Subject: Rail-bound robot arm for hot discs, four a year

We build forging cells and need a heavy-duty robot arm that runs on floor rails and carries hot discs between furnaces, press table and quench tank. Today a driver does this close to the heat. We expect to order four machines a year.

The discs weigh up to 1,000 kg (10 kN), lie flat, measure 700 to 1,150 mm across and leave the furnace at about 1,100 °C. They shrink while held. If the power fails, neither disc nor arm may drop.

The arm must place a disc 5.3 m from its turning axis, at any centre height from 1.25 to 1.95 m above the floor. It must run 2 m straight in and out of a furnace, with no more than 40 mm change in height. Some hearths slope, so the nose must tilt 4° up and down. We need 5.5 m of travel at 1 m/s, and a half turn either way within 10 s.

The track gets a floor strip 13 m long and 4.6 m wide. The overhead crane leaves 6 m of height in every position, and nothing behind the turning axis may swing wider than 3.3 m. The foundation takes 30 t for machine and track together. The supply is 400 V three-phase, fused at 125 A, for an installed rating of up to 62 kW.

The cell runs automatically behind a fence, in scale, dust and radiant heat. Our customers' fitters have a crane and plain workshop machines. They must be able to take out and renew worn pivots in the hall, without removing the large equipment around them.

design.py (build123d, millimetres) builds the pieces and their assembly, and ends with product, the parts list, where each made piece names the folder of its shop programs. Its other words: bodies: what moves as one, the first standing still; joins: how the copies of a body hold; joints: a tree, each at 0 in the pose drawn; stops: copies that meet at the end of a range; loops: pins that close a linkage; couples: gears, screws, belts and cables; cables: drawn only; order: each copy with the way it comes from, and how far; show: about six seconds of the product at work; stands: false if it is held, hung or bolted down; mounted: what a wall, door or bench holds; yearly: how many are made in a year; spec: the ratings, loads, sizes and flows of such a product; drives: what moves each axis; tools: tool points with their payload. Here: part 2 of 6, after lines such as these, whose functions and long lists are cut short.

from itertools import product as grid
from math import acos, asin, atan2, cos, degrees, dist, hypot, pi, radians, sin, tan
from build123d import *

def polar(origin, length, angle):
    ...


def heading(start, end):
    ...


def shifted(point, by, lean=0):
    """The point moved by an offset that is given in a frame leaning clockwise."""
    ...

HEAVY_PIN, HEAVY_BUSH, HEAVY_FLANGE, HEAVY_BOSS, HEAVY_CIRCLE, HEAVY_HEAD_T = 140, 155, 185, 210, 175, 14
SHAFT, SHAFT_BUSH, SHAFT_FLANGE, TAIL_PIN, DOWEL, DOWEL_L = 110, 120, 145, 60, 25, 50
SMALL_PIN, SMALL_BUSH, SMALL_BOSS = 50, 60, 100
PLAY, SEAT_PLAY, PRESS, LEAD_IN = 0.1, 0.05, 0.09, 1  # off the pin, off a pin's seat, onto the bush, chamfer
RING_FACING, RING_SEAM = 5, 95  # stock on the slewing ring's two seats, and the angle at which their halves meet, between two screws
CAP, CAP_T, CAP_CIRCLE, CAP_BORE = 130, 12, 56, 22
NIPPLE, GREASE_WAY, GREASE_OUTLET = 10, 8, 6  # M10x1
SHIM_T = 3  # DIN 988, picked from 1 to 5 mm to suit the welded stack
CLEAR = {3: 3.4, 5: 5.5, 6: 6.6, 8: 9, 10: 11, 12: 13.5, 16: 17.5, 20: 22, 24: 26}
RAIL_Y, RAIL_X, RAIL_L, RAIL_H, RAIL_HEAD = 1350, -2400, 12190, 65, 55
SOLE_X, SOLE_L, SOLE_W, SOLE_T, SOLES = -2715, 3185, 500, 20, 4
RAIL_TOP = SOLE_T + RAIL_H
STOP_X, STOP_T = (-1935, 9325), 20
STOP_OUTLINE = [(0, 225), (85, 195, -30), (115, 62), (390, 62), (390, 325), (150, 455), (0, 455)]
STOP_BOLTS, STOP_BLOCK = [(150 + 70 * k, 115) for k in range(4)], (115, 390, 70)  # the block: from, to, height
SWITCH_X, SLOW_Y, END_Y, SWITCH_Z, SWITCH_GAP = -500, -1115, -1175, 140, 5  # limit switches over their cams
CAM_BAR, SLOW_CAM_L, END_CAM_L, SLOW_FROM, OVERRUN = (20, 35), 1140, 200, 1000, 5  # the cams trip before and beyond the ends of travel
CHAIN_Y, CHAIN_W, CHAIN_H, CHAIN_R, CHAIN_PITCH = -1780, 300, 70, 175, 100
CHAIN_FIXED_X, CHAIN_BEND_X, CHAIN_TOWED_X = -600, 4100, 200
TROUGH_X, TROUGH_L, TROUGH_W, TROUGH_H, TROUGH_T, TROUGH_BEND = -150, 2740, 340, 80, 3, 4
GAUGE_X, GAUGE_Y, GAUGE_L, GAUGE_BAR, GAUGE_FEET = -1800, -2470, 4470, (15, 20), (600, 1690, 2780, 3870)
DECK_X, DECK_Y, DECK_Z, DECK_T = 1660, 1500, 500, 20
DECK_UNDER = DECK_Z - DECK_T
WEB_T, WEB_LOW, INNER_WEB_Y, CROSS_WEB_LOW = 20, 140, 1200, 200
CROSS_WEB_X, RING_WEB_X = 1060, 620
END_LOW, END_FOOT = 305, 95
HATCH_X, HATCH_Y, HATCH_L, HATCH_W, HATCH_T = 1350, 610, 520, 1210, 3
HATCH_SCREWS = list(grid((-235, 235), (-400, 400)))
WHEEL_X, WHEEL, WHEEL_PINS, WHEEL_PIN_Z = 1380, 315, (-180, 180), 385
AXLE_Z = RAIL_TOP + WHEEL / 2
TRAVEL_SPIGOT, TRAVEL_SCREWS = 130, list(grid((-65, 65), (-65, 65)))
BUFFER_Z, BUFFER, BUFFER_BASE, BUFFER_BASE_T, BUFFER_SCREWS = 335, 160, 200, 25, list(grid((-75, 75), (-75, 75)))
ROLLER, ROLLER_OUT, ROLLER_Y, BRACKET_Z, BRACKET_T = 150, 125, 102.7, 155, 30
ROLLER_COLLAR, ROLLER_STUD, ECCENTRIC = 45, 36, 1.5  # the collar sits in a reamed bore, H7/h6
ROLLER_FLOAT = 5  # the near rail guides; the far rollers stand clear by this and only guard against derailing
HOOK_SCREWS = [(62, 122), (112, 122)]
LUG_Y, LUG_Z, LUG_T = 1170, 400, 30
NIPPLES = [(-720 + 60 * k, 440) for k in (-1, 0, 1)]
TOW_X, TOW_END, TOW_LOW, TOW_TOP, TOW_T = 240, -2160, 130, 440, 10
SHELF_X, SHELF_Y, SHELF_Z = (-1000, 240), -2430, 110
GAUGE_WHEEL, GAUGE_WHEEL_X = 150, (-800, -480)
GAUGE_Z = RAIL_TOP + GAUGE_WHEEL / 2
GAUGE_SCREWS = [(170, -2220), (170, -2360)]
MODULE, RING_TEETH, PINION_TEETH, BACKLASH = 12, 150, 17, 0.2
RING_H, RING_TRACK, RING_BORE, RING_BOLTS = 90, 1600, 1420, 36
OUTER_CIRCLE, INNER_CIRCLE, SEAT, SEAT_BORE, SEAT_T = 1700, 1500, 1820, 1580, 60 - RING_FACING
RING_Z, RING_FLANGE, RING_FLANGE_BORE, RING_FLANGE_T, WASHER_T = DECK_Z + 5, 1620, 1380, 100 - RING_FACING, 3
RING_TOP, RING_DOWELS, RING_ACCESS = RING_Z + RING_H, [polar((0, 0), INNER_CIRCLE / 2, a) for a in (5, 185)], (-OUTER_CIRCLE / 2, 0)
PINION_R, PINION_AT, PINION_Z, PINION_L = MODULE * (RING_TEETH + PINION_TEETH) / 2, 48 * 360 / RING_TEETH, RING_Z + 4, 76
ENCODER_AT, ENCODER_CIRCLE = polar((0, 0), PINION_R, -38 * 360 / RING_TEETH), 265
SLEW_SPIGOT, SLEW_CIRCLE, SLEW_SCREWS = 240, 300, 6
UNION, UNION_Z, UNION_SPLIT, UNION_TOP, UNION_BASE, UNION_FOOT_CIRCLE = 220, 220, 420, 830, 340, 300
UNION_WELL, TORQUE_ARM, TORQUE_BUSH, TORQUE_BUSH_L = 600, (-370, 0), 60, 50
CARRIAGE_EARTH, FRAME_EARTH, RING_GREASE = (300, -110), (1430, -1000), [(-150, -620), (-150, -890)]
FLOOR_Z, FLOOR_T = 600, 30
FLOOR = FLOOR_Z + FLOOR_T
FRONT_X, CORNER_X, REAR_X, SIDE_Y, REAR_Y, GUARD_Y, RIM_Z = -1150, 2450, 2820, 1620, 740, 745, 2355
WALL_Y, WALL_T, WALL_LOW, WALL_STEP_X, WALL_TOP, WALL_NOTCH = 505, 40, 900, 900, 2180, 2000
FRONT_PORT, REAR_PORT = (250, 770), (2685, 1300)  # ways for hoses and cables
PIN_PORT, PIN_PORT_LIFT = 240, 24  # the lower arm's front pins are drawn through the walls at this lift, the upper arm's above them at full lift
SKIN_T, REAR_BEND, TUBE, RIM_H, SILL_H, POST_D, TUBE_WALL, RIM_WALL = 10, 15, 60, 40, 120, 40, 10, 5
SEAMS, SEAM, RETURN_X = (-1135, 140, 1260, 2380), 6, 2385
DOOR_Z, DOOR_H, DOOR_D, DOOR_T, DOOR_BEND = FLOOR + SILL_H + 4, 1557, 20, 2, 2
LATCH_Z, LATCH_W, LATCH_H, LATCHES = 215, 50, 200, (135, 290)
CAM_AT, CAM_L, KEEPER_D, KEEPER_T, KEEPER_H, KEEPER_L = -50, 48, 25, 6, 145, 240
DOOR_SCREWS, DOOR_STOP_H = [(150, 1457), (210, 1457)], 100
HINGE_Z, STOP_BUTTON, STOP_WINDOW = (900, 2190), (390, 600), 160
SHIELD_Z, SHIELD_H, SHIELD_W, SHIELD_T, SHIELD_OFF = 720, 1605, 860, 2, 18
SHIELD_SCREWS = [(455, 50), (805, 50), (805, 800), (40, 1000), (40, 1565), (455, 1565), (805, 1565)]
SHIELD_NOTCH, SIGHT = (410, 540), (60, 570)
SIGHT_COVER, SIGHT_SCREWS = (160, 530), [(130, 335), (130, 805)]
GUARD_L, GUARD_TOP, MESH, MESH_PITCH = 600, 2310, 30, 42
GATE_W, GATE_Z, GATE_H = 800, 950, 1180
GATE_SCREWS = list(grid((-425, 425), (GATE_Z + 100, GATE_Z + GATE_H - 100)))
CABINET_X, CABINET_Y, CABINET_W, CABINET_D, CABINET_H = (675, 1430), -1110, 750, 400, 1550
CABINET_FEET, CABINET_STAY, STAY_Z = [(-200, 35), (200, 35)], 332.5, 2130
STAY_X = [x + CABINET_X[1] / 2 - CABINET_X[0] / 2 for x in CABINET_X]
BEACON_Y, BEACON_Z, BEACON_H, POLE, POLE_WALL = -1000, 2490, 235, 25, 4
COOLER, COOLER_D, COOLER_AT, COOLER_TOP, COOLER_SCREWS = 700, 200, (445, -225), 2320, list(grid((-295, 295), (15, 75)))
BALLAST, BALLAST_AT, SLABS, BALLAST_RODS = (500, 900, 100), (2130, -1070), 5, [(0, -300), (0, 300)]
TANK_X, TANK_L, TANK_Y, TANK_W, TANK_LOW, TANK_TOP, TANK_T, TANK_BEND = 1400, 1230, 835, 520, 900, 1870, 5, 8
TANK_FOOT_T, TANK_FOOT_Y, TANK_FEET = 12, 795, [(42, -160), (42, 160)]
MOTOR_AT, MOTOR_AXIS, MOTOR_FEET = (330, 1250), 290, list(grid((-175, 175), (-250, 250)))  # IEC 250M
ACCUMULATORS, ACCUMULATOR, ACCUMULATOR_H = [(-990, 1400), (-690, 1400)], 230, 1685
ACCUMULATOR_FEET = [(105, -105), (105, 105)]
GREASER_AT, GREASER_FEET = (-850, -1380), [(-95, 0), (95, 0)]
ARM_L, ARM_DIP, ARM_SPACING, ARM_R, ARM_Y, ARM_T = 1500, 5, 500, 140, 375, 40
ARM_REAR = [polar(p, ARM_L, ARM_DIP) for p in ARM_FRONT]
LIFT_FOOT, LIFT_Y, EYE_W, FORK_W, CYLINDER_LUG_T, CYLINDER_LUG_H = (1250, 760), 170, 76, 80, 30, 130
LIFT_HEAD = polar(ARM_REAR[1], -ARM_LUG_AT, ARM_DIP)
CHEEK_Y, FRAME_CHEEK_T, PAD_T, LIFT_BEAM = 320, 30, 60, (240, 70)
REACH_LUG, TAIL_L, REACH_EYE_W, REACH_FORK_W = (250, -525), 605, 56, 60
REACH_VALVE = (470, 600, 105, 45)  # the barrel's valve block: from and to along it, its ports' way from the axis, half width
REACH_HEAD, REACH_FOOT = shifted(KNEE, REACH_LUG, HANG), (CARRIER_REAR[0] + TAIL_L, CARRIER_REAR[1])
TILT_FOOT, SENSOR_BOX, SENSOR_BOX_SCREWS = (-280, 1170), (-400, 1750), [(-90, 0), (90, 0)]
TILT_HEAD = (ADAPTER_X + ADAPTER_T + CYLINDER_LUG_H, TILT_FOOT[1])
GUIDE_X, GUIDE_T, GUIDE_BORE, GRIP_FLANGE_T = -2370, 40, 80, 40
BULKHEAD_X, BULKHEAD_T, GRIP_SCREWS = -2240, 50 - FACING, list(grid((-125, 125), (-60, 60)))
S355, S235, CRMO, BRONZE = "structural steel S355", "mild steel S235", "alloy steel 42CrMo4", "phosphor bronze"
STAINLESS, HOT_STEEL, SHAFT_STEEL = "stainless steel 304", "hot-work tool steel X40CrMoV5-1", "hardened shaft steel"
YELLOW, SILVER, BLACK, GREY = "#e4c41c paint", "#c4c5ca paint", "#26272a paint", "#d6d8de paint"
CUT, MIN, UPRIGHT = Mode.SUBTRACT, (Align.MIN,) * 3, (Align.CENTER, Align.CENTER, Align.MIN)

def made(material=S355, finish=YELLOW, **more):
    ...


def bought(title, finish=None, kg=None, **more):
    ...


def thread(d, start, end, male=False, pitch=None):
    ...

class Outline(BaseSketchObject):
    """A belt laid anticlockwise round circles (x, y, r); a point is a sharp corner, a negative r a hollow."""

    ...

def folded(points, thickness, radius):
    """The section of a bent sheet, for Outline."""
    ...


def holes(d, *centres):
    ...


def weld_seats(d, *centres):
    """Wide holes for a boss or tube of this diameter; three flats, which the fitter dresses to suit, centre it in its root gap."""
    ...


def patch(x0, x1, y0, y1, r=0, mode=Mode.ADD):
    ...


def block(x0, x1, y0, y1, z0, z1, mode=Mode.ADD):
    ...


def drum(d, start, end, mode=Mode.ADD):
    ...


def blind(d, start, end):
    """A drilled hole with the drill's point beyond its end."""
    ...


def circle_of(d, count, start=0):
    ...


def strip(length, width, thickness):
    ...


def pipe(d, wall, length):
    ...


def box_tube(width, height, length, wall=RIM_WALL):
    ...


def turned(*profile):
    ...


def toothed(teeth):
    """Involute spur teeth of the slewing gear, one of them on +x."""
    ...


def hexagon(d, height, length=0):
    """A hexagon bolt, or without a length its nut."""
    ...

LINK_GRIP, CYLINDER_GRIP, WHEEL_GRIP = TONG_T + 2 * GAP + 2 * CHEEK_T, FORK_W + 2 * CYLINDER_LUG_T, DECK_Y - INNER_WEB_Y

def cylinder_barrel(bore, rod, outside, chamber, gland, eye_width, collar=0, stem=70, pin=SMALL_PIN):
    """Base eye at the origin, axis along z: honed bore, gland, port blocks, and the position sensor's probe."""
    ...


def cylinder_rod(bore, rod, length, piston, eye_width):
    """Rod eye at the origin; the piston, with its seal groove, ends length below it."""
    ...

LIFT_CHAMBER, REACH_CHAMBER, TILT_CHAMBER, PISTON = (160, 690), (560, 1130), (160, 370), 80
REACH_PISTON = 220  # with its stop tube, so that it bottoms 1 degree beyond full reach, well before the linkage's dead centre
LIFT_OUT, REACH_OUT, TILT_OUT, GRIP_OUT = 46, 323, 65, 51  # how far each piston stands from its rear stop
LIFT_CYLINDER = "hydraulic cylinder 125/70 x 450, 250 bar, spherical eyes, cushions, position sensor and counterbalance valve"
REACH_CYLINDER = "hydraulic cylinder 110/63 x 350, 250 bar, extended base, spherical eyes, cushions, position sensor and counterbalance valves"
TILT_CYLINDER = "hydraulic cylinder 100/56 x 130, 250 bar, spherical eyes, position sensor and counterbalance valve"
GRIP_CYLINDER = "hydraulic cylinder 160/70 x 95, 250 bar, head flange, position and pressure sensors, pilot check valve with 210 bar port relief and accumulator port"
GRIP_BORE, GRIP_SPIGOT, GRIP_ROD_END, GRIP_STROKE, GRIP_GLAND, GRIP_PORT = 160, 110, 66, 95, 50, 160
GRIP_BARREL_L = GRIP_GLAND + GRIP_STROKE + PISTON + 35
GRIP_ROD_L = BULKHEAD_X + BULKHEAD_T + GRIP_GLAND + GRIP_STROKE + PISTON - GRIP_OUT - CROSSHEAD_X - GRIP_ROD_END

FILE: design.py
@bought(LIFT_CYLINDER, YELLOW, 62, material="steel")
def make_lift_barrel():
    return cylinder_barrel(125, 70, 150, LIFT_CHAMBER, 90, EYE_W)


@bought(LIFT_CYLINDER, "chrome", 32, material="steel")
def make_lift_rod():
    return cylinder_rod(125, 70, dist(LIFT_FOOT, LIFT_HEAD) - LIFT_CHAMBER[0] - LIFT_OUT, PISTON, EYE_W)


@bought(REACH_CYLINDER, YELLOW, 82, material="steel")
def make_reach_barrel():
    low, high, out, half = REACH_VALVE
    with BuildPart() as barrel:
        add(cylinder_barrel(110, 63, 128, REACH_CHAMBER, 140, REACH_EYE_W, collar=150, stem=105, pin=TAIL_PIN))
        block(60, out + 20, -half, half, low, high)
    return barrel.part


@bought(REACH_CYLINDER, "chrome", 36, material="steel")
def make_reach_rod():
    return cylinder_rod(110, 63, dist(REACH_FOOT, REACH_HEAD) - REACH_CHAMBER[0] - REACH_OUT, REACH_PISTON, REACH_EYE_W)


@bought(TILT_CYLINDER, YELLOW, 28, material="steel")
def make_tilt_barrel():
    return cylinder_barrel(100, 56, 120, TILT_CHAMBER, 70, EYE_W)


@bought(TILT_CYLINDER, "chrome", 16, material="steel")
def make_tilt_rod():
    return cylinder_rod(100, 56, dist(TILT_FOOT, TILT_HEAD) - TILT_CHAMBER[0] - TILT_OUT, PISTON, EYE_W)


@bought(GRIP_CYLINDER, SILVER, 52, material="steel", threads=[thread(22, (GRIP_PORT, 0, -GRIP_BARREL_L), (GRIP_PORT, 0, 16 - GRIP_BARREL_L))])
def make_grip_barrel():
    low = -GRIP_GLAND - GRIP_STROKE - PISTON
    with BuildPart() as barrel:
        block(-95, 95, -155, 155, -GRIP_FLANGE_T, 0)
        drum(GRIP_BORE + 28, (0, 0, 0), (0, 0, -GRIP_BARREL_L))
        drum(GRIP_SPIGOT - SEAT_PLAY, (0, 0, 0), (0, 0, 25))
        block(0, GRIP_PORT + 30, -30, 30, -GRIP_BARREL_L, 70 - GRIP_BARREL_L)
        drum(22, (GRIP_PORT, 0, -GRIP_BARREL_L), (GRIP_PORT, 0, 16 - GRIP_BARREL_L), CUT)
        drum(GRIP_BORE, (0, 0, -GRIP_GLAND), (0, 0, low), CUT)
        drum(70.2, (0, 0, 25), (0, 0, -GRIP_GLAND), CUT)
        for y in (-45, 45):
            drum(16, (0, y, low), (0, y, -GRIP_BARREL_L), CUT)
        for y, z in GRIP_SCREWS:
            drum(CLEAR[20], (z, y, 0), (z, y, -GRIP_FLANGE_T), CUT)
    return barrel.part


@bought(GRIP_CYLINDER, "chrome", 26, material="steel", threads=[thread(36, (0, 0, 2 * GRIP_ROD_END - 10), (0, 0, 2 * GRIP_ROD_END + 36), True)])
def make_grip_rod():
    end, piston = 2 * GRIP_ROD_END + 36, PISTON - GRIP_ROD_L
    return turned((0, -GRIP_ROD_L), (GRIP_BORE - 0.2, -GRIP_ROD_L), (GRIP_BORE - 0.2, piston), (70, piston), (70, 0), (36, 0), (36, end), (0, end))


@bought("diaphragm accumulator 0.75 l, 250 bar, 110 bar precharge, stud M22x1.5", "#26272a paint", 3.6, material="steel", threads=[thread(22, (0, 0, 0), (0, 0, -14), True)])
def make_grip_accumulator():
    # Behind the check valve, it keeps up the grip on a shrinking forging while the power is off
    with BuildPart() as bottle:
        with BuildSketch(Plane.XZ):
            Outline((0, -14), (11, -14), (11, 0), (18, 0), (18, 22), (15, 68, 45), (15, 105, 45), (0, 150))
        revolve(axis=Axis.Z)
        with BuildSketch():
            RegularPolygon(20.5, 6, major_radius=False)
        extrude(amount=16)
        drum(28, (0, 0, 145), (0, 0, 164))
    return bottle.part


@bought("lock nut M36x2", "blackened steel", 0.4, threads=[thread(36, (0, 0, 0), (0, 0, 29))])
def make_rod_nut():
    return hexagon(36, 29)


# ---------------------------------------------------------------- track

@made(S235, "#5c5659 paint")
def make_sole_plate():
    with BuildPart() as plate:
        with BuildSketch():
            patch(0, SOLE_L, -SOLE_W / 2, SOLE_W / 2)
            with Locations((SOLE_L / 2, 0)), GridLocations(1060, SOLE_W - 100, 3, 2):
                Circle(CLEAR[20] / 2, mode=CUT)  # floor anchors
        extrude(amount=SOLE_T)
    return plate.part


@bought("crane rail A55 DIN 536, weldable grade", "#5e4a42 paint", 387, material="steel")
def make_rail():
    half = [(75, 0), (75, 9), (15.5, 17.5), (15.5, 36), (RAIL_HEAD / 2, 40), (RAIL_HEAD / 2 - 5, RAIL_H - 5, 5)]
    with BuildPart() as rail:
        with BuildSketch():
            Outline(*half, *[(-c[0], *c[1:]) for c in half[::-1]])
        extrude(amount=RAIL_L)
    return rail.part


@made()
def make_stop_cheek():
    with BuildPart() as cheek:
        with BuildSketch():
            Outline(*STOP_OUTLINE)
            holes(CLEAR[20], *STOP_BOLTS)
        extrude(amount=STOP_T)
    return cheek.part


@made(finish="#5e4a42 paint")
def make_stop_block():
    with BuildPart() as piece:
        with BuildSketch():
            patch(*STOP_BLOCK[:2], RAIL_TOP, RAIL_TOP + STOP_BLOCK[2])
            holes(CLEAR[20], *STOP_BOLTS)
        extrude(amount=RAIL_HEAD)
    return piece.part


@made()
def make_stop_nose():
    return strip(STOP_OUTLINE[-1][1] - STOP_OUTLINE[0][1], RAIL_HEAD, 25)


@made(S235, "#5c5659 paint")
def make_slow_cam():
    return strip(SLOW_CAM_L, *CAM_BAR)


@made(S235, "#5c5659 paint")
def make_end_cam():
    return strip(END_CAM_L, *CAM_BAR)


TROUGH_LINE = [(k * (TROUGH_W - TROUGH_T) / 2, z) for k, z in ((-1, TROUGH_H), (-1, TROUGH_T / 2), (1, TROUGH_T / 2), (1, TROUGH_H))]


@made(S235, "#55585c paint")
def make_chain_trough():
    with BuildPart() as trough:
        with BuildSketch():
            Outline(*folded(TROUGH_LINE, TROUGH_T, TROUGH_BEND))
        extrude(amount=TROUGH_L)
        for x, z in grid((-70, 70), (200, TROUGH_L - 200)):  # floor anchors
            drum(CLEAR[8], (x, 0, z), (x, TROUGH_T, z), CUT)
    return trough.part


CHAIN_LOW = TROUGH_T + CHAIN_H / 2
CHAIN_HIGH = CHAIN_LOW + 2 * CHAIN_R
CHAIN_SCREWS = [(CHAIN_TOWED_X + 25, CHAIN_Y + y) for y in (-100, 100)]
CHAIN = "energy chain 250 x 50 inside, pitch 100, R175, 9.2 m, with end brackets"
CHAIN_SPLIT_X = CHAIN_BEND_X - CHAIN_PITCH  # one chain, whose links roll over from the towed part into the lying one
ANCHOR_SCREWS = [(CHAIN_FIXED_X + 25, CHAIN_Y + y) for y in (-100, 100)]  # into the floor


def chain_run(band, links, bracket_z, screws):
    """Three rows of side plates with their pin holes, two stays to a link, and the end bracket."""
    with BuildPart() as chain:
        with Locations(*[(0, CHAIN_Y + y, 0) for y in (20 - CHAIN_W / 2, 10, CHAIN_W / 2)]):
            add(Solid.extrude(band.face(), (0, -20, 0)))
        with Locations(*[Pos(0, CHAIN_Y, 0) * frame(polar(p, k * (CHAIN_H / 2 - 5.5), turn + 90), -turn) for p, turn in links for k in (-1, 1)]):
            Box(36, CHAIN_W - 20, 9)
        block(screws[0][0] - 25, screws[0][0] + 25, CHAIN_Y - CHAIN_W / 2, CHAIN_Y + CHAIN_W / 2, bracket_z, bracket_z + 10)
        for x, y in screws:
            drum(CLEAR[10], (x, y, bracket_z), (x, y, bracket_z + 10), CUT)
            drum(24, (x, y, bracket_z + 10), (x, y, bracket_z + CHAIN_H), CUT)
    return chain.part


@bought(CHAIN, "black plastic", 28, material="PA6-GF30")
def make_lying_chain():
    links = [((x, CHAIN_LOW), 0) for x in range(CHAIN_FIXED_X + 25, CHAIN_SPLIT_X, CHAIN_PITCH)]
    with BuildSketch(Plane.XZ) as band:
        patch(CHAIN_FIXED_X, CHAIN_SPLIT_X, TROUGH_T, TROUGH_T + CHAIN_H)
        holes(22, *[polar(p, CHAIN_PITCH / 2, turn) for p, turn in links])
    return chain_run(band.sketch, links, 0, ANCHOR_SCREWS)


@bought(CHAIN, "black plastic", 28, material="PA6-GF30")
def make_towed_chain():
    centre = (CHAIN_BEND_X, CHAIN_LOW + CHAIN_R)
    links = [(polar(centre, CHAIN_R, turn - 90), turn) for turn in range(15, 180, 30)]
    links += [((x, CHAIN_HIGH), 180) for x in range(CHAIN_TOWED_X + 25, CHAIN_BEND_X, CHAIN_PITCH)]
    with BuildSketch(Plane.XZ) as band:
        for radius, mode in ((CHAIN_R + CHAIN_H / 2, Mode.ADD), (CHAIN_R - CHAIN_H / 2, CUT)):
            Outline((CHAIN_TOWED_X, centre[1] - radius), (*centre, radius), (CHAIN_TOWED_X, centre[1] + radius), mode=mode)
        patch(CHAIN_TOWED_X, CHAIN_BEND_X - 30, 0, centre[1], mode=CUT)
        holes(22, *[polar(p, CHAIN_PITCH / 2, turn) for p, turn in links])
    return chain_run(band.sketch, links, CHAIN_HIGH - CHAIN_H / 2, CHAIN_SCREWS)


@made(S235, BLACK)
def make_gauge_bar():
    with BuildPart() as bar:
        with BuildSketch():
            Rectangle(*GAUGE_BAR)
        extrude(amount=GAUGE_L)
    return bar.part


@made(S235, BLACK)
def make_gauge_foot():
    with BuildPart() as foot:
        with BuildSketch():
            Outline((-80, 0), (80, 0), (80, 15), (52, 15), (16, RAIL_TOP - GAUGE_BAR[1]), (-16, RAIL_TOP - GAUGE_BAR[1]), (-52, 15), (-80, 15))
        extrude(amount=20)
        for x in (-66, 66):  # floor anchors
            drum(CLEAR[8], (x, 15, 10), (x, 0, 10), CUT)
    return foot.part


# ---------------------------------------------------------------- carriage

HATCHES = list(grid((-HATCH_X, HATCH_X), (-HATCH_Y, HATCH_Y)))
WHEEL_PIN_AT = [(k * WHEEL_X + x, WHEEL_PIN_Z) for k in (-1, 1) for x in WHEEL_PINS]
AXLES = [(k * WHEEL_X, AXLE_Z) for k in (-1, 1)]
CABLE_PORT, GREASE_PORT = (0, 310), (22 - DECK_X, 340)


@made()
def make_deck():
    with BuildPart() as deck:
        with BuildSketch():
            Rectangle(2 * DECK_X, 2 * DECK_Y)
            weld_seats(SEAT, (0, 0))
            with Locations(*HATCHES):
                RectangleRounded(HATCH_L - 100, HATCH_W - 140, 40, mode=CUT)
                holes(8, *HATCH_SCREWS)
        extrude(amount=DECK_T)
    return deck.part


@made(S235)
def make_deck_hatch():
    with BuildPart() as hatch:
        with BuildSketch():
            RectangleRounded(HATCH_L, HATCH_W, 5)
            holes(CLEAR[8], *HATCH_SCREWS)
        extrude(amount=HATCH_T)
    return hatch.part


def keep_half():
    # The ring seats are made in halves, which the gantry table takes; their ends are gouged for full butt welds
    patch(-SEAT, SEAT, -SEAT, 0, mode=CUT)


def ring_halves(z):
    return [Pos(0, 0, z) * Rot(0, 0, RING_SEAM + turn) for turn in (0, 180)]


@made()
def make_ring_seat():
    # Stands proud of the deck; the welded carriage is stress-relieved at 580 C, and then the seat is faced flat to 0.2 mm
    with BuildPart() as seat:
        with BuildSketch():
            Circle(SEAT / 2)
            Circle(SEAT_BORE / 2, mode=CUT)
            holes(20, *circle_of(OUTER_CIRCLE, RING_BOLTS, -RING_SEAM))
            keep_half()
        extrude(amount=SEAT_T)
    return seat.part


def side_web(inner):
    with BuildPart() as web:
        with BuildSketch():
            patch(-DECK_X, DECK_X, WEB_LOW, DECK_UNDER)
            holes(SMALL_PIN, *WHEEL_PIN_AT)
            holes(TRAVEL_SPIGOT if inner else 30, *AXLES)
            with Locations(CABLE_PORT):
                SlotOverall(340, 150, mode=CUT)
            if inner:
                holes(16, *[shifted(axle, p) for axle in AXLES for p in TRAVEL_SCREWS])
                patch(-DECK_X, GREASE_PORT[0] + 11, GREASE_PORT[1] - 11, GREASE_PORT[1] + 11, mode=CUT)
            else:
                holes(12, *[shifted(axle, p) for axle in AXLES for p in circle_of(CAP_CIRCLE, 4)])  # cap over the wheel's grease point
        extrude(amount=WEB_T)
    return web.part


@made()
def make_outer_web():
    return side_web(inner=False)


@made()
def make_inner_web():
    return side_web(inner=True)


@made()
def make_beam_flange():
    return strip(2 * CROSS_WEB_X, DECK_Y - INNER_WEB_Y - 2 * WEB_T, WEB_T)


def cross_web(notch):
    with BuildPart() as web:
        with BuildSketch():
            patch(-INNER_WEB_Y, INNER_WEB_Y, CROSS_WEB_LOW, DECK_UNDER)
            if notch:
                patch(-notch, notch, RING_Z - SEAT_T, DECK_Z, mode=CUT)
            with Locations(CABLE_PORT):
                SlotOverall(300, 120, mode=CUT)
        extrude(amount=WEB_T)
    return web.part


@made()
def make_cross_web():
    return cross_web(0)


@made()
def make_ring_web():
    return cross_web(680)


@made()
def make_union_bridge():
    with BuildPart() as bridge:
        with BuildSketch():
            Rectangle(2 * RING_WEB_X - WEB_T, UNION_BASE + 20)
            holes(16, *circle_of(UNION_FOOT_CIRCLE, 4, 45))
            holes(10, CARRIAGE_EARTH)
        extrude(amount=WEB_T)
    return bridge.part


@made()
def make_end_plate():
    half = [(INNER_WEB_Y - 60, END_LOW), (INNER_WEB_Y - 20, END_FOOT), (DECK_Y, END_FOOT), (DECK_Y, DECK_Z)]
    with BuildPart() as plate:
        with BuildSketch():
            Outline(*half, *[(-y, z) for y, z in half[::-1]])
            holes(16, *[(k * (RAIL_Y + y), z) for k in (-1, 1) for y, z in [*[shifted((0, BUFFER_Z), p) for p in BUFFER_SCREWS], *HOOK_SCREWS]])
            holes(10, *NIPPLES)
        extrude(amount=WEB_T)
    return plate.part


@made()
def make_lifting_lug():
    with BuildPart() as lug:
        with BuildSketch():
            Outline((0, -40), (70, 105, 60), (0, 100))
            holes(45, (70, 105))
        extrude(amount=LUG_T)
    return lug.part


def roller_bracket(y):
    with BuildPart() as bracket:
        with BuildSketch():
            Outline((0, -145), (ROLLER_OUT, -y, 55), (ROLLER_OUT, y, 55), (0, 145))
            holes(ROLLER_COLLAR, (ROLLER_OUT, -y), (ROLLER_OUT, y))
        extrude(amount=BRACKET_T)
    return bracket.part


@made()
def make_roller_bracket():
    return roller_bracket(ROLLER_Y)


@made()
def make_far_bracket():
    return roller_bracket(ROLLER_Y + ROLLER_FLOAT)


@bought("stud-type track roller 150 x 40, sealed, stud M36x2 with eccentric collar 45 h6 and hexagon socket", YELLOW, 7.5, material="steel",
        threads=[thread(ROLLER_STUD, (0, 0, BRACKET_T - 1), (0, 0, BRACKET_T + 34), True)])
def make_guide_roller():
    # The tyre turns on the stud, whose collar is turned in its bore to set the play to the rail; drawn as one piece
    low, top = RAIL_TOP - 22 - BRACKET_Z, BRACKET_T + 34
    with BuildPart() as roller:
        add(turned((0, low), (ROLLER - 6, low), (ROLLER, low + 3), (ROLLER, low + 37), (ROLLER - 6, low + 40), (90, low + 40), (90, 0), (ROLLER_STUD, 0), (ROLLER_STUD, top), (0, top)))
        drum(ROLLER_COLLAR - 0.01, (-ECCENTRIC, 0, 0), (-ECCENTRIC, 0, BRACKET_T - 1))
        with BuildSketch(Plane.XY.offset(top)):
            RegularPolygon(7, 6, major_radius=False)
        extrude(amount=-12, mode=CUT)
    return roller.part


@made()
def make_rail_hook():
    with BuildPart() as hook:
        with BuildSketch():
            Outline((21, 42), (110, 42), (140, 90), (140, 148), (33, 148), (33, 60), (21, 56))
            with Locations(*HOOK_SCREWS):  # set to 2 mm under the rail's head
                SlotOverall(CLEAR[16] + 6, CLEAR[16], 90, mode=CUT)
        extrude(amount=WEB_T)
    return hook.part


@bought("cellular crane buffer 160 x 160, 4 kJ in 120 mm, M16 stud", "black rubber", 3.2, threads=[thread(16, (0, 0, 0), (0, 0, -20), True)])
def make_buffer():
    return turned((0, -20), (16, -20), (16, 0), (BUFFER, 0), (BUFFER, BUFFER - 15), (BUFFER - 30, BUFFER), (0, BUFFER))


@made()
def make_buffer_base():
    with BuildPart() as base:
        with BuildSketch():
            RectangleRounded(BUFFER_BASE, BUFFER_BASE, 10)
            holes(16, (0, 0))
            holes(CLEAR[16], *BUFFER_SCREWS)
        extrude(amount=BUFFER_BASE_T)
    return base.part


SWITCHES = [(SWITCH_X, SLOW_Y), (SWITCH_X, END_Y)]
SWITCH_TIP, SWITCH_L = SOLE_T + CAM_BAR[1] + SWITCH_GAP, 115


@made()
def make_switch_bracket():
    with BuildPart() as bracket:
        with BuildSketch():
            patch(SWITCH_X - 40, SWITCH_X + 40, -INNER_WEB_Y - WEB_T, SLOW_Y + 30, 8)
            holes(18, *SWITCHES)
        extrude(amount=TOW_T)
    return bracket.part


@bought("inductive safety switch M18x1.5, 8 mm range, 24 V, two channels, with lock nut and keyed M12 plug", "stainless steel", 0.15, material="stainless steel",
        threads=[thread(18, (0, 0, 0), (0, 0, SWITCH_TIP - SWITCH_Z), True)])
def make_limit_switch():
    with BuildPart() as switch:
        add(turned((0, SWITCH_TIP - SWITCH_Z), (18, SWITCH_TIP - SWITCH_Z), (18, 15), (12, 15), (12, SWITCH_TIP + SWITCH_L - SWITCH_Z), (0, SWITCH_TIP + SWITCH_L - SWITCH_Z)))
        with BuildSketch():
            RegularPolygon(12, 6, major_radius=False)
        extrude(amount=5)
    return switch.part


@bought("grease nipple M10x1, DIN 71412 A", "zinc steel", 0.01, threads=[thread(10, (0, 0, 0), (0, 0, -6), True, 1)])
def make_grease_nipple():
    return turned((0, -6), (NIPPLE, -6), (NIPPLE, 0), (12, 0), (12, 3), (5, 5), (6.5, 8), (4, 10), (0, 10))


WHEEL_BLOCK = "crane wheel block 315, flangeless wheel on spherical roller bearings, splined hub, pin connection"
TRAVEL_DRIVE = "hydraulic motor 16 cm3 with planetary gearbox 25:1, cross-line relief, spring-applied brake and its 24 V release valve"
SLEW_DRIVE = "hydraulic motor 32 cm3 with planetary gearbox 50:1, pinion shaft, cross-line relief, spring-applied brake, its 24 V release valve and speed sensor"


def spline_shaft(grow=0):
    """Straight-sided spline ISO 14, 8 x 52 x 60."""
    Circle(26 + grow)
    with PolarLocations(26, 8):
        Rectangle(8 + 2 * grow, 10 + 2 * grow)


@bought(WHEEL_BLOCK, YELLOW, 58, material="ductile iron")
def make_wheel_housing():
    half, pin_z = WHEEL_GRIP / 2 - WEB_T - SHIM_T - 0.2, WHEEL_PIN_Z - AXLE_Z
    with BuildPart() as housing:
        with BuildSketch():
            patch(-235, 235, -115, 205, 40)
        extrude(amount=90, both=True)
        block(-175, 175, -120, 175, -52, 52, CUT)
        for x in WHEEL_PINS:
            drum(90, (x, pin_z, 60), (x, pin_z, half))
            drum(90, (x, pin_z, -60), (x, pin_z, -half))
            drum(SMALL_PIN, (x, pin_z, -half), (x, pin_z, half), CUT)
        drum(124, (0, 0, 60), (0, 0, 120))
        drum(90.2, (0, 0, -90), (0, 0, 100), CUT)
    return housing.part


@bought(WHEEL_BLOCK, "steel", 46, material="steel")
def make_wheel():
    with BuildPart() as wheel:
        drum(WHEEL, (0, 0, -45), (0, 0, 45))
        drum(120, (0, 0, -51.8), (0, 0, 51.8))
        drum(90, (0, 0, -90), (0, 0, 90))
        with BuildSketch(Plane.XY.offset(-90)):
            spline_shaft(0.03)
        extrude(amount=130, mode=CUT)
    return wheel.part


@bought(TRAVEL_DRIVE, YELLOW, 48, material="steel")
def make_travel_drive():
    with BuildPart() as case:
        drum(230, (0, 0, 0), (0, 0, 20))
        drum(TRAVEL_SPIGOT - 0.2, (0, 0, 0), (0, 0, -18))
        drum(150, (0, 0, 20), (0, 0, 230))
        drum(125, (0, 0, 230), (0, 0, 300))
        block(-55, 55, -55, 55, 300, 420)
        drum(70.2, (0, 0, -18), (0, 0, 110), CUT)
        drum(110.2, (0, 0, 70), (0, 0, 110), CUT)
        for x, y in TRAVEL_SCREWS:
            drum(CLEAR[16], (x, y, 0), (x, y, 20), CUT)
    return case.part


@bought(TRAVEL_DRIVE, "steel", 9, material="steel")
def make_travel_shaft():
    with BuildPart() as shaft:
        drum(70, (0, 0, -40), (0, 0, 80))
        drum(110, (0, 0, 70.1), (0, 0, 109.9))
        with BuildSketch(Plane.XY.offset(-40)):
            spline_shaft()
        extrude(amount=-140)
    return shaft.part


TOW_SEAT = CHAIN_HIGH - CHAIN_H / 2


def tow_side(top):
    with BuildPart() as side:
        with BuildSketch():
            Outline((TOW_END, SHELF_Z), (TOW_END + 160, SHELF_Z), (TOW_END + 200, TOW_LOW), (-DECK_Y, TOW_LOW), (-DECK_Y, top), (-DECK_Y - 460, top), (TOW_END, 300))
        extrude(amount=TOW_T)
    return side.part


@made()
def make_tow_side():
    return tow_side(TOW_TOP)


@made()
def make_tow_chain_side():
    return tow_side(TOW_SEAT - 15)


@made()
def make_tow_floor():
    return strip(-DECK_Y - TOW_END, 2 * TOW_X, TOW_T)


@made()
def make_tow_bar():
    return strip(2 * TOW_X, 40, TOW_T)


@made()
def make_chain_seat():
    with BuildPart() as seat:
        with BuildSketch():
            patch(CHAIN_TOWED_X - 40, TOW_X + 40, CHAIN_Y - 170, CHAIN_Y + 170, 5)
            holes(10, *CHAIN_SCREWS)
        extrude(amount=15)
    return seat.part


@made()
def make_gauge_shelf():
    with BuildPart() as shelf:
        with BuildSketch():
            Outline((SHELF_X[0], SHELF_Y), (SHELF_X[1] + 30, SHELF_Y), (SHELF_X[1] + 30, TOW_END + 150), (-TOW_X - 40, TOW_END + 150), (-TOW_X - 40, TOW_END), (SHELF_X[0], TOW_END))
            holes(10, *[(x + dx, y) for x in GAUGE_WHEEL_X for dx, y in GAUGE_SCREWS])
        extrude(amount=TOW_T)
    return shelf.part


GAUGE_UNIT = "measuring wheel 150 with absolute encoder 24 V, SSI and sin/cos, SIL 2, on a sprung arm"


@bought(GAUGE_UNIT, "#8fa0b8 paint", 4.5, material="aluminium")
def make_travel_encoder():
    """Origin on the wheel's middle; the body lies toward +y."""
    seat = SHELF_Z - GAUGE_Z
    with BuildPart() as unit:
        drum(90, (0, 25, 0), (0, 200, 0))
        drum(62, (0, 200, 0), (0, 300, 0))
        block(0, 100, 130, 190, -20, 20)
        block(75, 150, 100, 250, seat, 50)
        block(75, 190, 90, 270, seat, seat + 10)
        drum(20.1, (0, 25, 0), (0, 120, 0), CUT)
        drum(40.2, (0, 80, 0), (0, 120, 0), CUT)
        for x, y in GAUGE_SCREWS:
            drum(CLEAR[10], (x, y - GAUGE_Y, seat), (x, y - GAUGE_Y, seat + 10), CUT)
    return unit.part


@bought(GAUGE_UNIT, "aluminium", 1.3, material="aluminium")
def make_measuring_wheel():
    with BuildPart() as wheel:
        drum(GAUGE_WHEEL, (0, -14, 0), (0, 14, 0))
        drum(20, (0, -20, 0), (0, 100, 0))
        drum(40, (0, 80.1, 0), (0, 119.9, 0))
    return wheel.part


# ---------------------------------------------------------------- slewing gear

SLEWING_RING = "four-point ball slewing ring 1600, sealed, external gear module 12, 150 teeth"
RING_STEP, RING_SINK = 10, 22


@bought(SLEWING_RING, "blackened steel", 310, material="steel")
def make_outer_ring():
    top = RING_H - RING_STEP
    with BuildPart() as ring:
        with BuildSketch():
            add(toothed(RING_TEETH))
            Circle(RING_TRACK / 2 + 0.1, mode=CUT)
        extrude(amount=top)
        with BuildSketch(Plane.XZ):
            Outline((RING_TRACK / 2, 25), (RING_TRACK / 2 + 20.2, 45), (RING_TRACK / 2, 65))
        revolve(axis=Axis.Z, mode=CUT)
        with Locations(Plane.XY.offset(top)), PolarLocations(OUTER_CIRCLE / 2, RING_BOLTS):
            CounterBoreHole(CLEAR[20] / 2, 16.5, RING_SINK, top)
    return ring.part


@bought(SLEWING_RING, "blackened steel", 270, material="steel", threads=[thread(20, (*p, RING_H), (*p, RING_H - 50)) for p in circle_of(INNER_CIRCLE, RING_BOLTS)])
def make_inner_ring():
    race = RING_TRACK / 2 - 0.4
    with BuildPart() as ring:
        with BuildSketch(Plane.XZ):
            Outline((RING_BORE / 2, RING_STEP), (race, RING_STEP), (race, 25), (race + 20, 45), (race, 65), (race, RING_H), (RING_BORE / 2, RING_H))
        revolve(axis=Axis.Z)
        with Locations(Plane.XY.offset(RING_H)), PolarLocations(INNER_CIRCLE / 2, RING_BOLTS):
            Hole(10, 50)
        for p in RING_DOWELS:
            blind(DOWEL, (*p, RING_H), (*p, RING_H - DOWEL_L / 2))
    return ring.part


@bought(SLEW_DRIVE, YELLOW, 125, material="steel")
def make_slew_drive():
    with BuildPart() as case:
        drum(345, (0, 0, 0), (0, 0, 20))
        drum(SLEW_SPIGOT - PLAY, (0, 0, 0), (0, 0, -FLOOR_T))
        for d, top in ((250, 280), (200, 400), (140, 560), (60, 640)):
            drum(d, (0, 0, 20), (0, 0, top))
        drum(90.2, (0, 0, -FLOOR_T), (0, 0, 160), CUT)
        drum(160.2, (0, 0, 110), (0, 0, 160), CUT)
        for x, y in circle_of(SLEW_CIRCLE, SLEW_SCREWS):
            drum(CLEAR[16], (x, y, 0), (x, y, 20), CUT)
    return case.part

@bought(SLEW_DRIVE, "blackened steel", 36, material="steel")
def make_slew_shaft():
    low = PINION_Z - FLOOR
    with BuildPart() as shaft:
        with BuildSketch(Plane.XY.offset(low)):
            add(toothed(PINION_TEETH))
        extrude(amount=PINION_L)
        drum(90, (0, 0, low + PINION_L), (0, 0, 120))
        drum(160, (0, 0, 110.1), (0, 0, 159.9))
    return shaft.part


RING_ENCODER = "absolute slewing-ring encoder 24 V, SSI, with sprung split pinion module 12, free of backlash"
ENCODER_SCREWS = circle_of(ENCODER_CIRCLE, 4, 45)


@bought(RING_ENCODER, "#8fa0b8 paint", 5, material="aluminium")
def make_slew_encoder():
    with BuildPart() as case:
        drum(ENCODER_CIRCLE + 25, (0, 0, 0), (0, 0, 10))
        drum(SLEW_SPIGOT - PLAY, (0, 0, 0), (0, 0, -10))
        drum(70, (0, 0, 10), (0, 0, 110))
        drum(20.1, (0, 0, -10), (0, 0, 60), CUT)
        drum(40.2, (0, 0, 30), (0, 0, 60), CUT)
        for p in ENCODER_SCREWS:
            drum(CLEAR[10], (*p, 0), (*p, 10), CUT)
    return case.part


@bought(RING_ENCODER, "black plastic", 1, material="acetal")
def make_measuring_pinion():
    high = PINION_Z + PINION_L - FLOOR
    with BuildPart() as pinion:
        with BuildSketch(Plane.XY.offset(high)):
            add(toothed(PINION_TEETH))
        extrude(amount=-20)
        drum(20, (0, 0, high), (0, 0, 40))
        drum(40, (0, 0, 30.1), (0, 0, 59.9))
    return pinion.part


ROTARY_UNION = "rotary union for 3 oil lines DN16, 250 bar, with slip ring 4 x 160 A 400 V and 48 signal ways"
UNION_FEET = circle_of(UNION_FOOT_CIRCLE, 4, 45)


@bought(ROTARY_UNION, "#55585c paint", 60, material="steel")
def make_union_stem():
    with BuildPart() as stem:
        for d, low, high in ((UNION_BASE, UNION_Z, UNION_Z + 20), (UNION, UNION_Z + 50, UNION_SPLIT), (120, UNION_Z, UNION_TOP - 80), (160, UNION_TOP - 80, UNION_TOP - 40)):
            drum(d, (0, 0, low), (0, 0, high))
        for p in UNION_FEET:
            drum(CLEAR[16], (*p, UNION_Z), (*p, UNION_Z + 20), CUT)
    return stem.part


@bought(ROTARY_UNION, "#55585c paint", 55, material="steel")
def make_union_housing():
    """It rides on the stem's bearings; its torque arm only takes it round."""
    with BuildPart() as housing:
        drum(UNION, (0, 0, UNION_SPLIT + 0.2), (0, 0, UNION_TOP))
        with BuildSketch(Plane.XY.offset(FLOOR + 5)):
            Outline((0, 0, 45), (*TORQUE_ARM, 45))
            holes(TORQUE_BUSH, TORQUE_ARM)
        extrude(amount=TORQUE_BUSH_L - 10)
        drum(120.2, (0, 0, UNION_SPLIT), (0, 0, UNION_TOP - 80), CUT)
        drum(160.2, (0, 0, UNION_TOP - 80.1), (0, 0, UNION_TOP - 39.9), CUT)
    return housing.part


@bought("torque-arm bush 20 x 60 x 50, soft rubber on a steel sleeve, gives 4 mm each way", "black rubber", 0.25, material="rubber")
def make_torque_bush():
    d, end = TORQUE_BUSH + PRESS, TORQUE_BUSH_L
    return turned((20.5, 0), (32, 0), (32, 5), (d, 5), (d, end - 5), (32, end - 5), (32, end), (20.5, end))


@bought("tubular cable lug 35 mm2, M10", "zinc steel", 0.02, material="copper")
def make_earth_lug():
    with BuildPart() as lug:
        with BuildSketch():
            Outline((0, 0, 10), (24, -6), (24, 6))
            Circle(5.25, mode=CUT)
        extrude(amount=3)
        drum(12, (20, 0, 6.5), (42, 0, 6.5))
    return lug.part

# ---------------------------------------------------------------- upper frame and housings

SLEW_DRIVES = [polar((0, 0), PINION_R, s * PINION_AT) for s in (-1, 1)]
TANK_ENDS = [(TANK_X, -1), (TANK_X + TANK_L, 1)]
SLEW_BOLTS = [shifted(at, p, -heading((0, 0), at)) for at in SLEW_DRIVES for p in circle_of(SLEW_CIRCLE, SLEW_SCREWS)]
MOTOR_BOLTS = [shifted(MOTOR_AT, p) for p in MOTOR_FEET]
TANK_BOLTS = [(x + k * dx, TANK_FOOT_Y + dy) for x, k in TANK_ENDS for dx, dy in TANK_FEET]
CABINET_BOLTS = [shifted((x, CABINET_Y), p) for x in CABINET_X for p in CABINET_FEET]
ACCUMULATOR_BOLTS = [shifted(at, p) for at in ACCUMULATORS for p in ACCUMULATOR_FEET]
GREASER_BOLTS = [shifted(GREASER_AT, p) for p in GREASER_FEET]
TIE_RODS = [shifted(BALLAST_AT, p) for p in BALLAST_RODS]


@made(threads=[thread(24, (*p, 0), (*p, FLOOR_T)) for p in TIE_RODS])
def make_floor_plate():
    half = [(FRONT_X, -SIDE_Y), (CORNER_X, -SIDE_Y), (REAR_X, -REAR_Y)]
    with BuildPart() as plate:
        with BuildSketch():
            Outline(*half, *[(x, -y) for x, y in half[::-1]])
            weld_seats(RING_FLANGE, (0, 0))
            holes(10, *[shifted(ENCODER_AT, p) for p in ENCODER_SCREWS], FRAME_EARTH)
            holes(CLEAR[12], RING_GREASE[1])
            holes(SLEW_SPIGOT, *SLEW_DRIVES, ENCODER_AT)
            holes(36, RING_ACCESS)  # slewing brings each of the outer ring's screws under it
            holes(12, *TANK_BOLTS, *CABINET_BOLTS, *ACCUMULATOR_BOLTS, *GREASER_BOLTS)
            holes(16, *SLEW_BOLTS)
            holes(20, *MOTOR_BOLTS)
            holes(24, *TIE_RODS)
        extrude(amount=FLOOR_T)
    return plate.part


@made()
def make_ring_flange():
    # Let into the floor and the walls; the welded frame is stress-relieved at 580 C, and then the underside is faced flat to 0.2 mm
    dowel = shifted((0, 0), RING_DOWELS[1], RING_SEAM)
    with BuildPart() as flange:
        with BuildSketch():
            Circle(RING_FLANGE / 2)
            weld_seats(RING_FLANGE_BORE, (0, 0))
            holes(CLEAR[20], *circle_of(INNER_CIRCLE, RING_BOLTS, -RING_SEAM))
            keep_half()
        extrude(amount=RING_FLANGE_T)
        blind(DOWEL, (*dowel, 0), (*dowel, DOWEL_L / 2))
    return flange.part


@made()
def make_centre_plate():
    with BuildPart() as plate:
        with BuildSketch():
            Circle(RING_FLANGE_BORE / 2)
            Circle(UNION_WELL / 2, mode=CUT)  # the union is bolted and connected through it
            holes(20, TORQUE_ARM)
            holes(CLEAR[12], RING_GREASE[0])
        extrude(amount=FLOOR_T)
    return plate.part


@made()
def make_lift_beam():
    return strip(LIFT_BEAM[0], 2 * (WALL_Y + WALL_T), LIFT_BEAM[1])


@made()
def make_pivot_pad():
    (x, low), (_, high) = ARM_REAR
    with BuildPart() as pad:
        with BuildSketch():
            Outline((x, low, 150), (x + 175, low + 190, -50), (x + 175, high - 190, -50), (x, high, 150), (x - 200, high - 60, 100), (x - 200, low + 60, 100))
            weld_seats(HEAVY_BOSS, *ARM_REAR)
        extrude(amount=PAD_T)
    return pad.part


def long_wall(*top):
    end = REAR_X - SKIN_T
    front_lug, rear_lug = (FRONT_X + 70, WALL_LOW + 60), (end - 70, RIM_Z - 40)
    flange = [round(((d / 2) ** 2 - y ** 2) ** 0.5 + k) for d, y, k in ((RING_FLANGE_BORE, WALL_Y + WALL_T, -1), (RING_FLANGE, WALL_Y, 1))]
    with BuildPart() as wall:
        with BuildSketch():
            Outline((FRONT_X, FLOOR), (end, FLOOR), (*rear_lug, 70), (end - 190, WALL_TOP + 50, -50), *top, (WALL_STEP_X - 60, WALL_LOW + 60, -60), (FRONT_X + 240, WALL_LOW + 60, -60), (*front_lug, 70))
            holes(50, front_lug, rear_lug)  # lifting eyes
            weld_seats(HEAVY_BOSS, *ARM_REAR)
            holes(PIN_PORT, polar(ARM_REAR[0], -ARM_L, ARM_DIP - PIN_PORT_LIFT))
            for notch in (flange, (-flange[1], -flange[0])):
                patch(*notch, FLOOR, RING_TOP + RING_FLANGE_T, mode=CUT)
            with Locations(FRONT_PORT):
                SlotOverall(420, 130, mode=CUT)
            with Locations(REAR_PORT):
                RectangleRounded(180, 240, 50, mode=CUT)
        extrude(amount=WALL_T)
    return wall.part


@made()
def make_near_wall():
    return long_wall((WALL_STEP_X + 200, WALL_TOP - 200, 200))


@made()
def make_far_wall():
    return long_wall((2570, WALL_TOP), (2520, WALL_NOTCH + 50, -50), (WALL_STEP_X + 120, WALL_NOTCH - 120, 120))


REAR_LINE = [(RETURN_X, SKIN_T / 2 - SIDE_Y), (CORNER_X - 3, SKIN_T / 2 - SIDE_Y), (REAR_X - SKIN_T / 2, -REAR_Y)]
REAR_LINE += [(x, -y) for x, y in REAR_LINE[::-1]]
SLANT = Pos(*REAR_LINE[2]) * Rot(0, 0, heading(REAR_LINE[2], REAR_LINE[1]))  # along the near slanted wall, +y outward


@made(S235)
def make_rear_wall():
    with BuildPart() as wall:
        with BuildSketch():
            Outline(*folded(REAR_LINE, SKIN_T, REAR_BEND))
        extrude(amount=RIM_Z - FLOOR)
        with BuildSketch(Plane.YZ.offset(REAR_X)):
            patch(-GATE_W / 2, GATE_W / 2, GATE_Z - FLOOR, GATE_Z + GATE_H - FLOOR, 30)
            with Locations(*[(y, z - FLOOR) for y, z in GATE_SCREWS]):
                Circle(4)
        extrude(amount=-SKIN_T, mode=CUT)
        with BuildSketch(Plane(SLANT * Plane.XZ.location)):  # air outlet of the cooler
            with Locations((COOLER_AT[0], COOLER_TOP - COOLER / 2 - FLOOR)), GridLocations(1, 60, 1, 10):
                SlotOverall(COOLER - 100, 36)
        extrude(amount=SKIN_T, both=True, mode=CUT)
    return wall.part


@made(S235)
def make_rear_gate():
    with BuildPart() as gate:
        with BuildSketch():
            patch(-GATE_W / 2 - 50, GATE_W / 2 + 50, GATE_Z - 30, GATE_Z + GATE_H + 30, 10)
            with Locations((0, GATE_Z + GATE_H / 2)), GridLocations(MESH_PITCH / 1.4, 134, 23, 8):
                Rectangle(11, 120, mode=CUT)
            holes(CLEAR[8], *GATE_SCREWS)
        extrude(amount=HATCH_T)
    return gate.part


@made(S235)
def make_front_wall():
    with BuildPart() as wall:
        with BuildSketch():
            patch(0, SIDE_Y - GUARD_Y, FLOOR - SHIELD_Z, RIM_Z - SHIELD_Z)
            holes(8, *SHIELD_SCREWS, *SIGHT_SCREWS)
            with Locations(SIGHT):
                SlotOverall(120, 60, 90, mode=CUT)
        extrude(amount=SKIN_T)
    return wall.part


@made(STAINLESS, "stainless steel")
def make_near_shield():
    with BuildPart() as shield:
        with BuildSketch():
            patch(0, SHIELD_W, 0, SHIELD_H, 3)
            holes(CLEAR[8], *SHIELD_SCREWS, *SIGHT_SCREWS)
            with Locations(SIGHT):
                SlotOverall(140, 90, 90, mode=CUT)
        extrude(amount=SHIELD_T)
    return shield.part


@made(STAINLESS, "stainless steel")
def make_far_shield():
    with BuildPart() as shield:
        with BuildSketch():
            patch(0, SHIELD_W, 0, SHIELD_H, 3)
            patch(0, SHIELD_NOTCH[0], 0, SHIELD_NOTCH[1], mode=CUT)
            holes(CLEAR[8], *SHIELD_SCREWS)
        extrude(amount=SHIELD_T)
    return shield.part


@made(STAINLESS, "stainless steel")
def make_sight_cover():
    with BuildPart() as cover:
        with BuildSketch():
            patch(0, SIGHT_COVER[0], SIGHT[1] - SIGHT_COVER[1] / 2, SIGHT[1] + SIGHT_COVER[1] / 2, 3)
            holes(CLEAR[8], *SIGHT_SCREWS)
            with Locations(SIGHT):
                SlotOverall(120, 70, 90, mode=CUT)
        extrude(amount=SHIELD_T)
    return cover.part


@bought("spacer sleeve 8.4 x 16 x 18, stainless", "stainless steel", 0.021)
def make_shield_spacer():
    return pipe(16, 3.8, SHIELD_OFF)


@made(S235)
def make_guard():
    with BuildPart() as guard:
        with BuildSketch():
            patch(FRONT_X + SKIN_T, FRONT_X + SKIN_T + GUARD_L, FLOOR, GUARD_TOP)
            with Locations((FRONT_X + 370, GUARD_TOP - 330)), GridLocations(MESH_PITCH, MESH_PITCH, 10, 14):
                Rectangle(MESH, MESH, mode=CUT)
        extrude(amount=SKIN_T)
    return guard.part


SIDE_L, CORNER_BLOCK_L = RETURN_X - FRONT_X - SKIN_T, 40
POST_X = (FRONT_X + SKIN_T + TUBE / 2, *SEAMS[1:3], RETURN_X - TUBE / 2)


@made(S235)
def make_sill():
    return box_tube(TUBE, SILL_H, SIDE_L, TUBE_WALL)


@made(S235)
def make_side_rim():
    return box_tube(TUBE, RIM_H, SIDE_L)


@made(S235)
def make_front_rim():
    return box_tube(TUBE, RIM_H, SIDE_Y - TUBE - GUARD_Y - RIM_WALL)


@made(S235)
def make_post():
    return box_tube(TUBE, POST_D, RIM_Z - RIM_H - FLOOR - SILL_H)


@made(S235)
def make_door_stop():
    with BuildPart() as stop:
        with BuildSketch():
            Rectangle(TUBE, POST_D)
        extrude(amount=DOOR_STOP_H)
    return stop.part


@made(S235)
def make_sill_cap():
    return strip(TUBE - SKIN_T, SILL_H, RIM_WALL)


@made(S235)
def make_corner_block():
    # Closes the side rim and ties it to the rear wall
    with BuildPart() as block_:
        with BuildSketch():
            Rectangle(TUBE - SKIN_T, RIM_H)
        extrude(amount=CORNER_BLOCK_L)
    return block_.part


@made(S235)
def make_rim_cap():
    return strip(TUBE - SKIN_T, RIM_H, RIM_WALL)


@bought("weld-on lifting ring 1 t", YELLOW, 0.4, material="steel")
def make_rim_eye():
    with BuildPart() as ring:
        drum(34, (0, 0, 0), (0, 0, 14))
        with Locations(Pos(0, 0, 40) * Rot(90, 0, 0)):
            Torus(25, 7)
    return ring.part


WIDE_DOOR, NARROW_DOOR = SEAMS[1] - SEAMS[0] - SEAM, SEAMS[2] - SEAMS[1] - SEAM


def door_line(width):
    return [(DOOR_T / 2, -DOOR_D), (DOOR_T / 2, -DOOR_T / 2), (width - DOOR_T / 2, -DOOR_T / 2), (width - DOOR_T / 2, -DOOR_D)]


def from_free_edge(width, hand, points):
    return [(x if hand < 0 else width - x, z) for x, z in points]


def latches(width, hand):
    return from_free_edge(width, hand, grid(LATCHES, [LATCH_Z]))


def door(width, hand, window=False):
    """The outer face lies on y = 0; hand tells at which end the latches sit."""
    with BuildPart() as leaf:
        with BuildSketch():
            Outline(*folded(door_line(width), DOOR_T, DOOR_BEND))
        extrude(amount=DOOR_H)
        with BuildSketch(Plane.XZ):
            with Locations(*latches(width, hand)):
                Rectangle(LATCH_W, LATCH_H)
            with Locations(*from_free_edge(width, hand, DOOR_SCREWS)):
                Circle(CLEAR[8] / 2)
            if window:
                with Locations(STOP_BUTTON):
                    RectangleRounded(STOP_WINDOW, STOP_WINDOW, 5)
        extrude(amount=DOOR_T, mode=CUT)
    return leaf.part


@made(S235)
def make_near_front_door():
    return door(WIDE_DOOR, -1)


@made(S235)
def make_far_front_door():
    return door(WIDE_DOOR, 1)


@made(S235)
def make_side_door():
    return door(NARROW_DOOR, -1)


@made(S235)
def make_far_middle_door():
    return door(NARROW_DOOR, 1)


@made(S235)
def make_button_door():
    return door(NARROW_DOOR, 1, window=True)


RECESS_D = 55
RECESS_LINE = [(k * (STOP_WINDOW / 2 + 4), y) for k, y in ((-1, 0), (-1, -RECESS_D), (1, -RECESS_D), (1, 0))]


@made(S235)
def make_button_recess():
    with BuildPart() as recess:
        with BuildSketch():
            Outline(*folded(RECESS_LINE, DOOR_T, DOOR_BEND))
        extrude(amount=STOP_WINDOW + 10)
        drum(22.5, (0, 0, STOP_WINDOW / 2 + 5), (0, -2 * RECESS_D, STOP_WINDOW / 2 + 5), CUT)  # IEC 60947 panel hole
    return recess.part


@bought("emergency stop button 22 mm, 60 mm head, twist release, 2 NC, 24 V", "#c0201c plastic", 0.09, threads=[thread(22, (0, 0, 0), (0, 0, -14), True, 1.5)])
def make_stop_button():
    return turned((0, -48), (19, -48), (19, -14), (22, -14), (22, 0), (32, 0), (32, 18), (60, 20), (60, 30), (40, 37), (0, 38))


@bought("fixing nut M22x1.5", "black plastic", 0.005, threads=[thread(22, (0, 0, 0), (0, 0, 8), pitch=1.5)])
def make_button_nut():
    return pipe(32, 5, 8)


LATCH = "flush swing-handle latch 50 x 200, snap-in, quarter-turn cam, locked by its folded handle"


@bought(LATCH, "#8d9094 paint", 0.4, material="PA6-GF30")
def make_door_latch():
    with BuildPart() as latch:
        with BuildSketch():
            RectangleRounded(LATCH_W + 16, LATCH_H + 20, 6)
        extrude(amount=4)
        block(0.2 - LATCH_W / 2, LATCH_W / 2 - 0.2, 0.2 - LATCH_H / 2, LATCH_H / 2 - 0.2, -24, 0)
        with BuildSketch(Plane.XZ):
            Outline((-LATCH_W / 2 - 0.5, -DOOR_T), (0.2 - LATCH_W / 2, -8), (LATCH_W / 2 - 0.2, -8), (LATCH_W / 2 + 0.5, -DOOR_T))
        extrude(amount=30, both=True)
        block(-23, 23, -92, 50, -21, 4, CUT)
        block(-12, 12, -70, 50, -21, 3)
        drum(22, (0, 76, 4), (0, 76, 7))
        drum(10.2, (0, CAM_AT, -24), (0, CAM_AT, -8), CUT)
        drum(16.2, (0, CAM_AT, -14.1), (0, CAM_AT, -7.9), CUT)
    return latch.part


@bought(LATCH, "zinc steel", 0.05, material="steel")
def make_latch_cam():
    back = -KEEPER_D - KEEPER_T
    with BuildPart() as cam:
        with BuildSketch(Plane.XY.offset(back)):
            Outline((0, CAM_AT, 12), (0, CAM_AT - CAM_L + 10, 10))
        extrude(amount=-4)
        chamfer(cam.edges().group_by(Axis.Z)[-1], 1.5)
        drum(10, (0, CAM_AT, back), (0, CAM_AT, -8))
        drum(16, (0, CAM_AT, -14), (0, CAM_AT, -8))
    return cam.part


@made(S235)
def make_latch_keeper():
    # Welded to the sill where the cams hold the door against its posts
    return strip(KEEPER_H, KEEPER_L, KEEPER_T)


HINGE = "weld-on hinge 20 x 120, three knuckles, fixed pin, with tabs"
HINGE_AT = (SEAM / 2, 14)  # along the door, and before its face


@bought(HINGE, YELLOW, 0.25, material="steel")
def make_hinge_pin():
    with BuildPart() as half:
        block(-2, 2, -DOOR_D, 0, -58, 58)
        for low, high in ((-60, -30.2), (30.2, 60)):
            drum(20, (*HINGE_AT, low), (*HINGE_AT, high))
            block(-2, 2, 0, HINGE_AT[1], low + 2, high - 2)
        drum(10, (*HINGE_AT, -60), (*HINGE_AT, 60))
    return half.part


@bought(HINGE, YELLOW, 0.15, material="steel")
def make_hinge_eye():
    with BuildPart() as half:
        drum(20, (*HINGE_AT, -30), (*HINGE_AT, 30))
        block(HINGE_AT[0], HINGE_AT[0] + 8, 0, HINGE_AT[1], -28, 28)
        block(HINGE_AT[0], 35, 0, 4, -28, 28)
        drum(10.1, (*HINGE_AT, -30), (*HINGE_AT, 30), CUT)
    return half.part


STAY_PLATE_T = 15


@made(S235)
def make_stay():
    return box_tube(TUBE, TUBE, -CABINET_Y - STAY_PLATE_T - WALL_Y - WALL_T, TUBE_WALL)


@made(S235)
def make_stay_plate():
    with BuildPart() as plate:
        with BuildSketch():
            patch(-75, 75, -60, 160, 15)
            holes(CLEAR[12], *[(k * (STAY_X[0] - CABINET_X[0] - CABINET_STAY), 0) for k in (-1, 1)])
        extrude(amount=STAY_PLATE_T)
    return plate.part


@made(S235)
def make_beacon_pole():
    return pipe(POLE, POLE_WALL, BEACON_Z + 30 - STAY_Z - TUBE / 2)


BEACON = "flashing beacon 24 V 5 W, red, clamp foot for 25 mm tube"


@bought(BEACON, "black plastic", 0.3, threads=[thread(100, (0, 0, 80), (0, 0, 70), pitch=2)])
def make_beacon_foot():
    return turned((25, 0), (45, 0), (110, 45), (110, 80), (100, 80), (100, 68), (0, 68), (0, 60), (17, 60), (17, 30), (25, 30))


@bought(BEACON, "#a01828 plastic", 0.2, threads=[thread(100, (0, 0, 80), (0, 0, 70), True, 2)])
def make_beacon_lens():
    return turned((0, 70), (100, 70), (100, 80), (108, 80), (100, BEACON_H - 15), (75, BEACON_H), (0, BEACON_H))


@made(S235)
def make_cooler_hood():
    with BuildPart() as hood:
        with BuildSketch():
            Outline((30, COOLER_AT[1] - 10), (800, COOLER_AT[1] - 10), (900, -SKIN_T / 2), (30, -SKIN_T / 2))
            holes(CLEAR[10], *[shifted(COOLER_AT, p) for p in COOLER_SCREWS])
        extrude(amount=SKIN_T)
    return hood.part


@made(S235)
def make_hood_gusset():
    with BuildPart() as gusset:
        with BuildSketch():
            Outline((0, 0), (-COOLER_AT[1] - 20, 0), (-COOLER_AT[1] - 20, 8), (0, RIM_Z - COOLER_TOP - SKIN_T))
        extrude(amount=SKIN_T)
    return gusset.part


OIL_COOLER = "oil-air cooler 25 kW with axial fan 400 V 0.75 kW"


@bought(OIL_COOLER, "#e6e6e4 paint", 38, material="aluminium", threads=[thread(10, (*p, 0), (*p, -16)) for p in COOLER_SCREWS])
def make_cooler():
    with BuildPart() as cooler:
        block(-COOLER / 2, COOLER / 2, -COOLER_D / 2, COOLER_D / 2, -COOLER, 0)
        drum(560, (0, -COOLER_D / 2, -COOLER / 2), (0, 10, -COOLER / 2), CUT)
        with BuildSketch(Plane.XZ.offset(-COOLER_D / 2)):
            with Locations((0, -COOLER / 2)), GridLocations(40, 1, 14, 1):
                Rectangle(10, 580)
        extrude(amount=COOLER_D / 2, mode=CUT)
        for x, y in COOLER_SCREWS:
            drum(10, (x, y, 0), (x, y, -16), CUT)
    return cooler.part
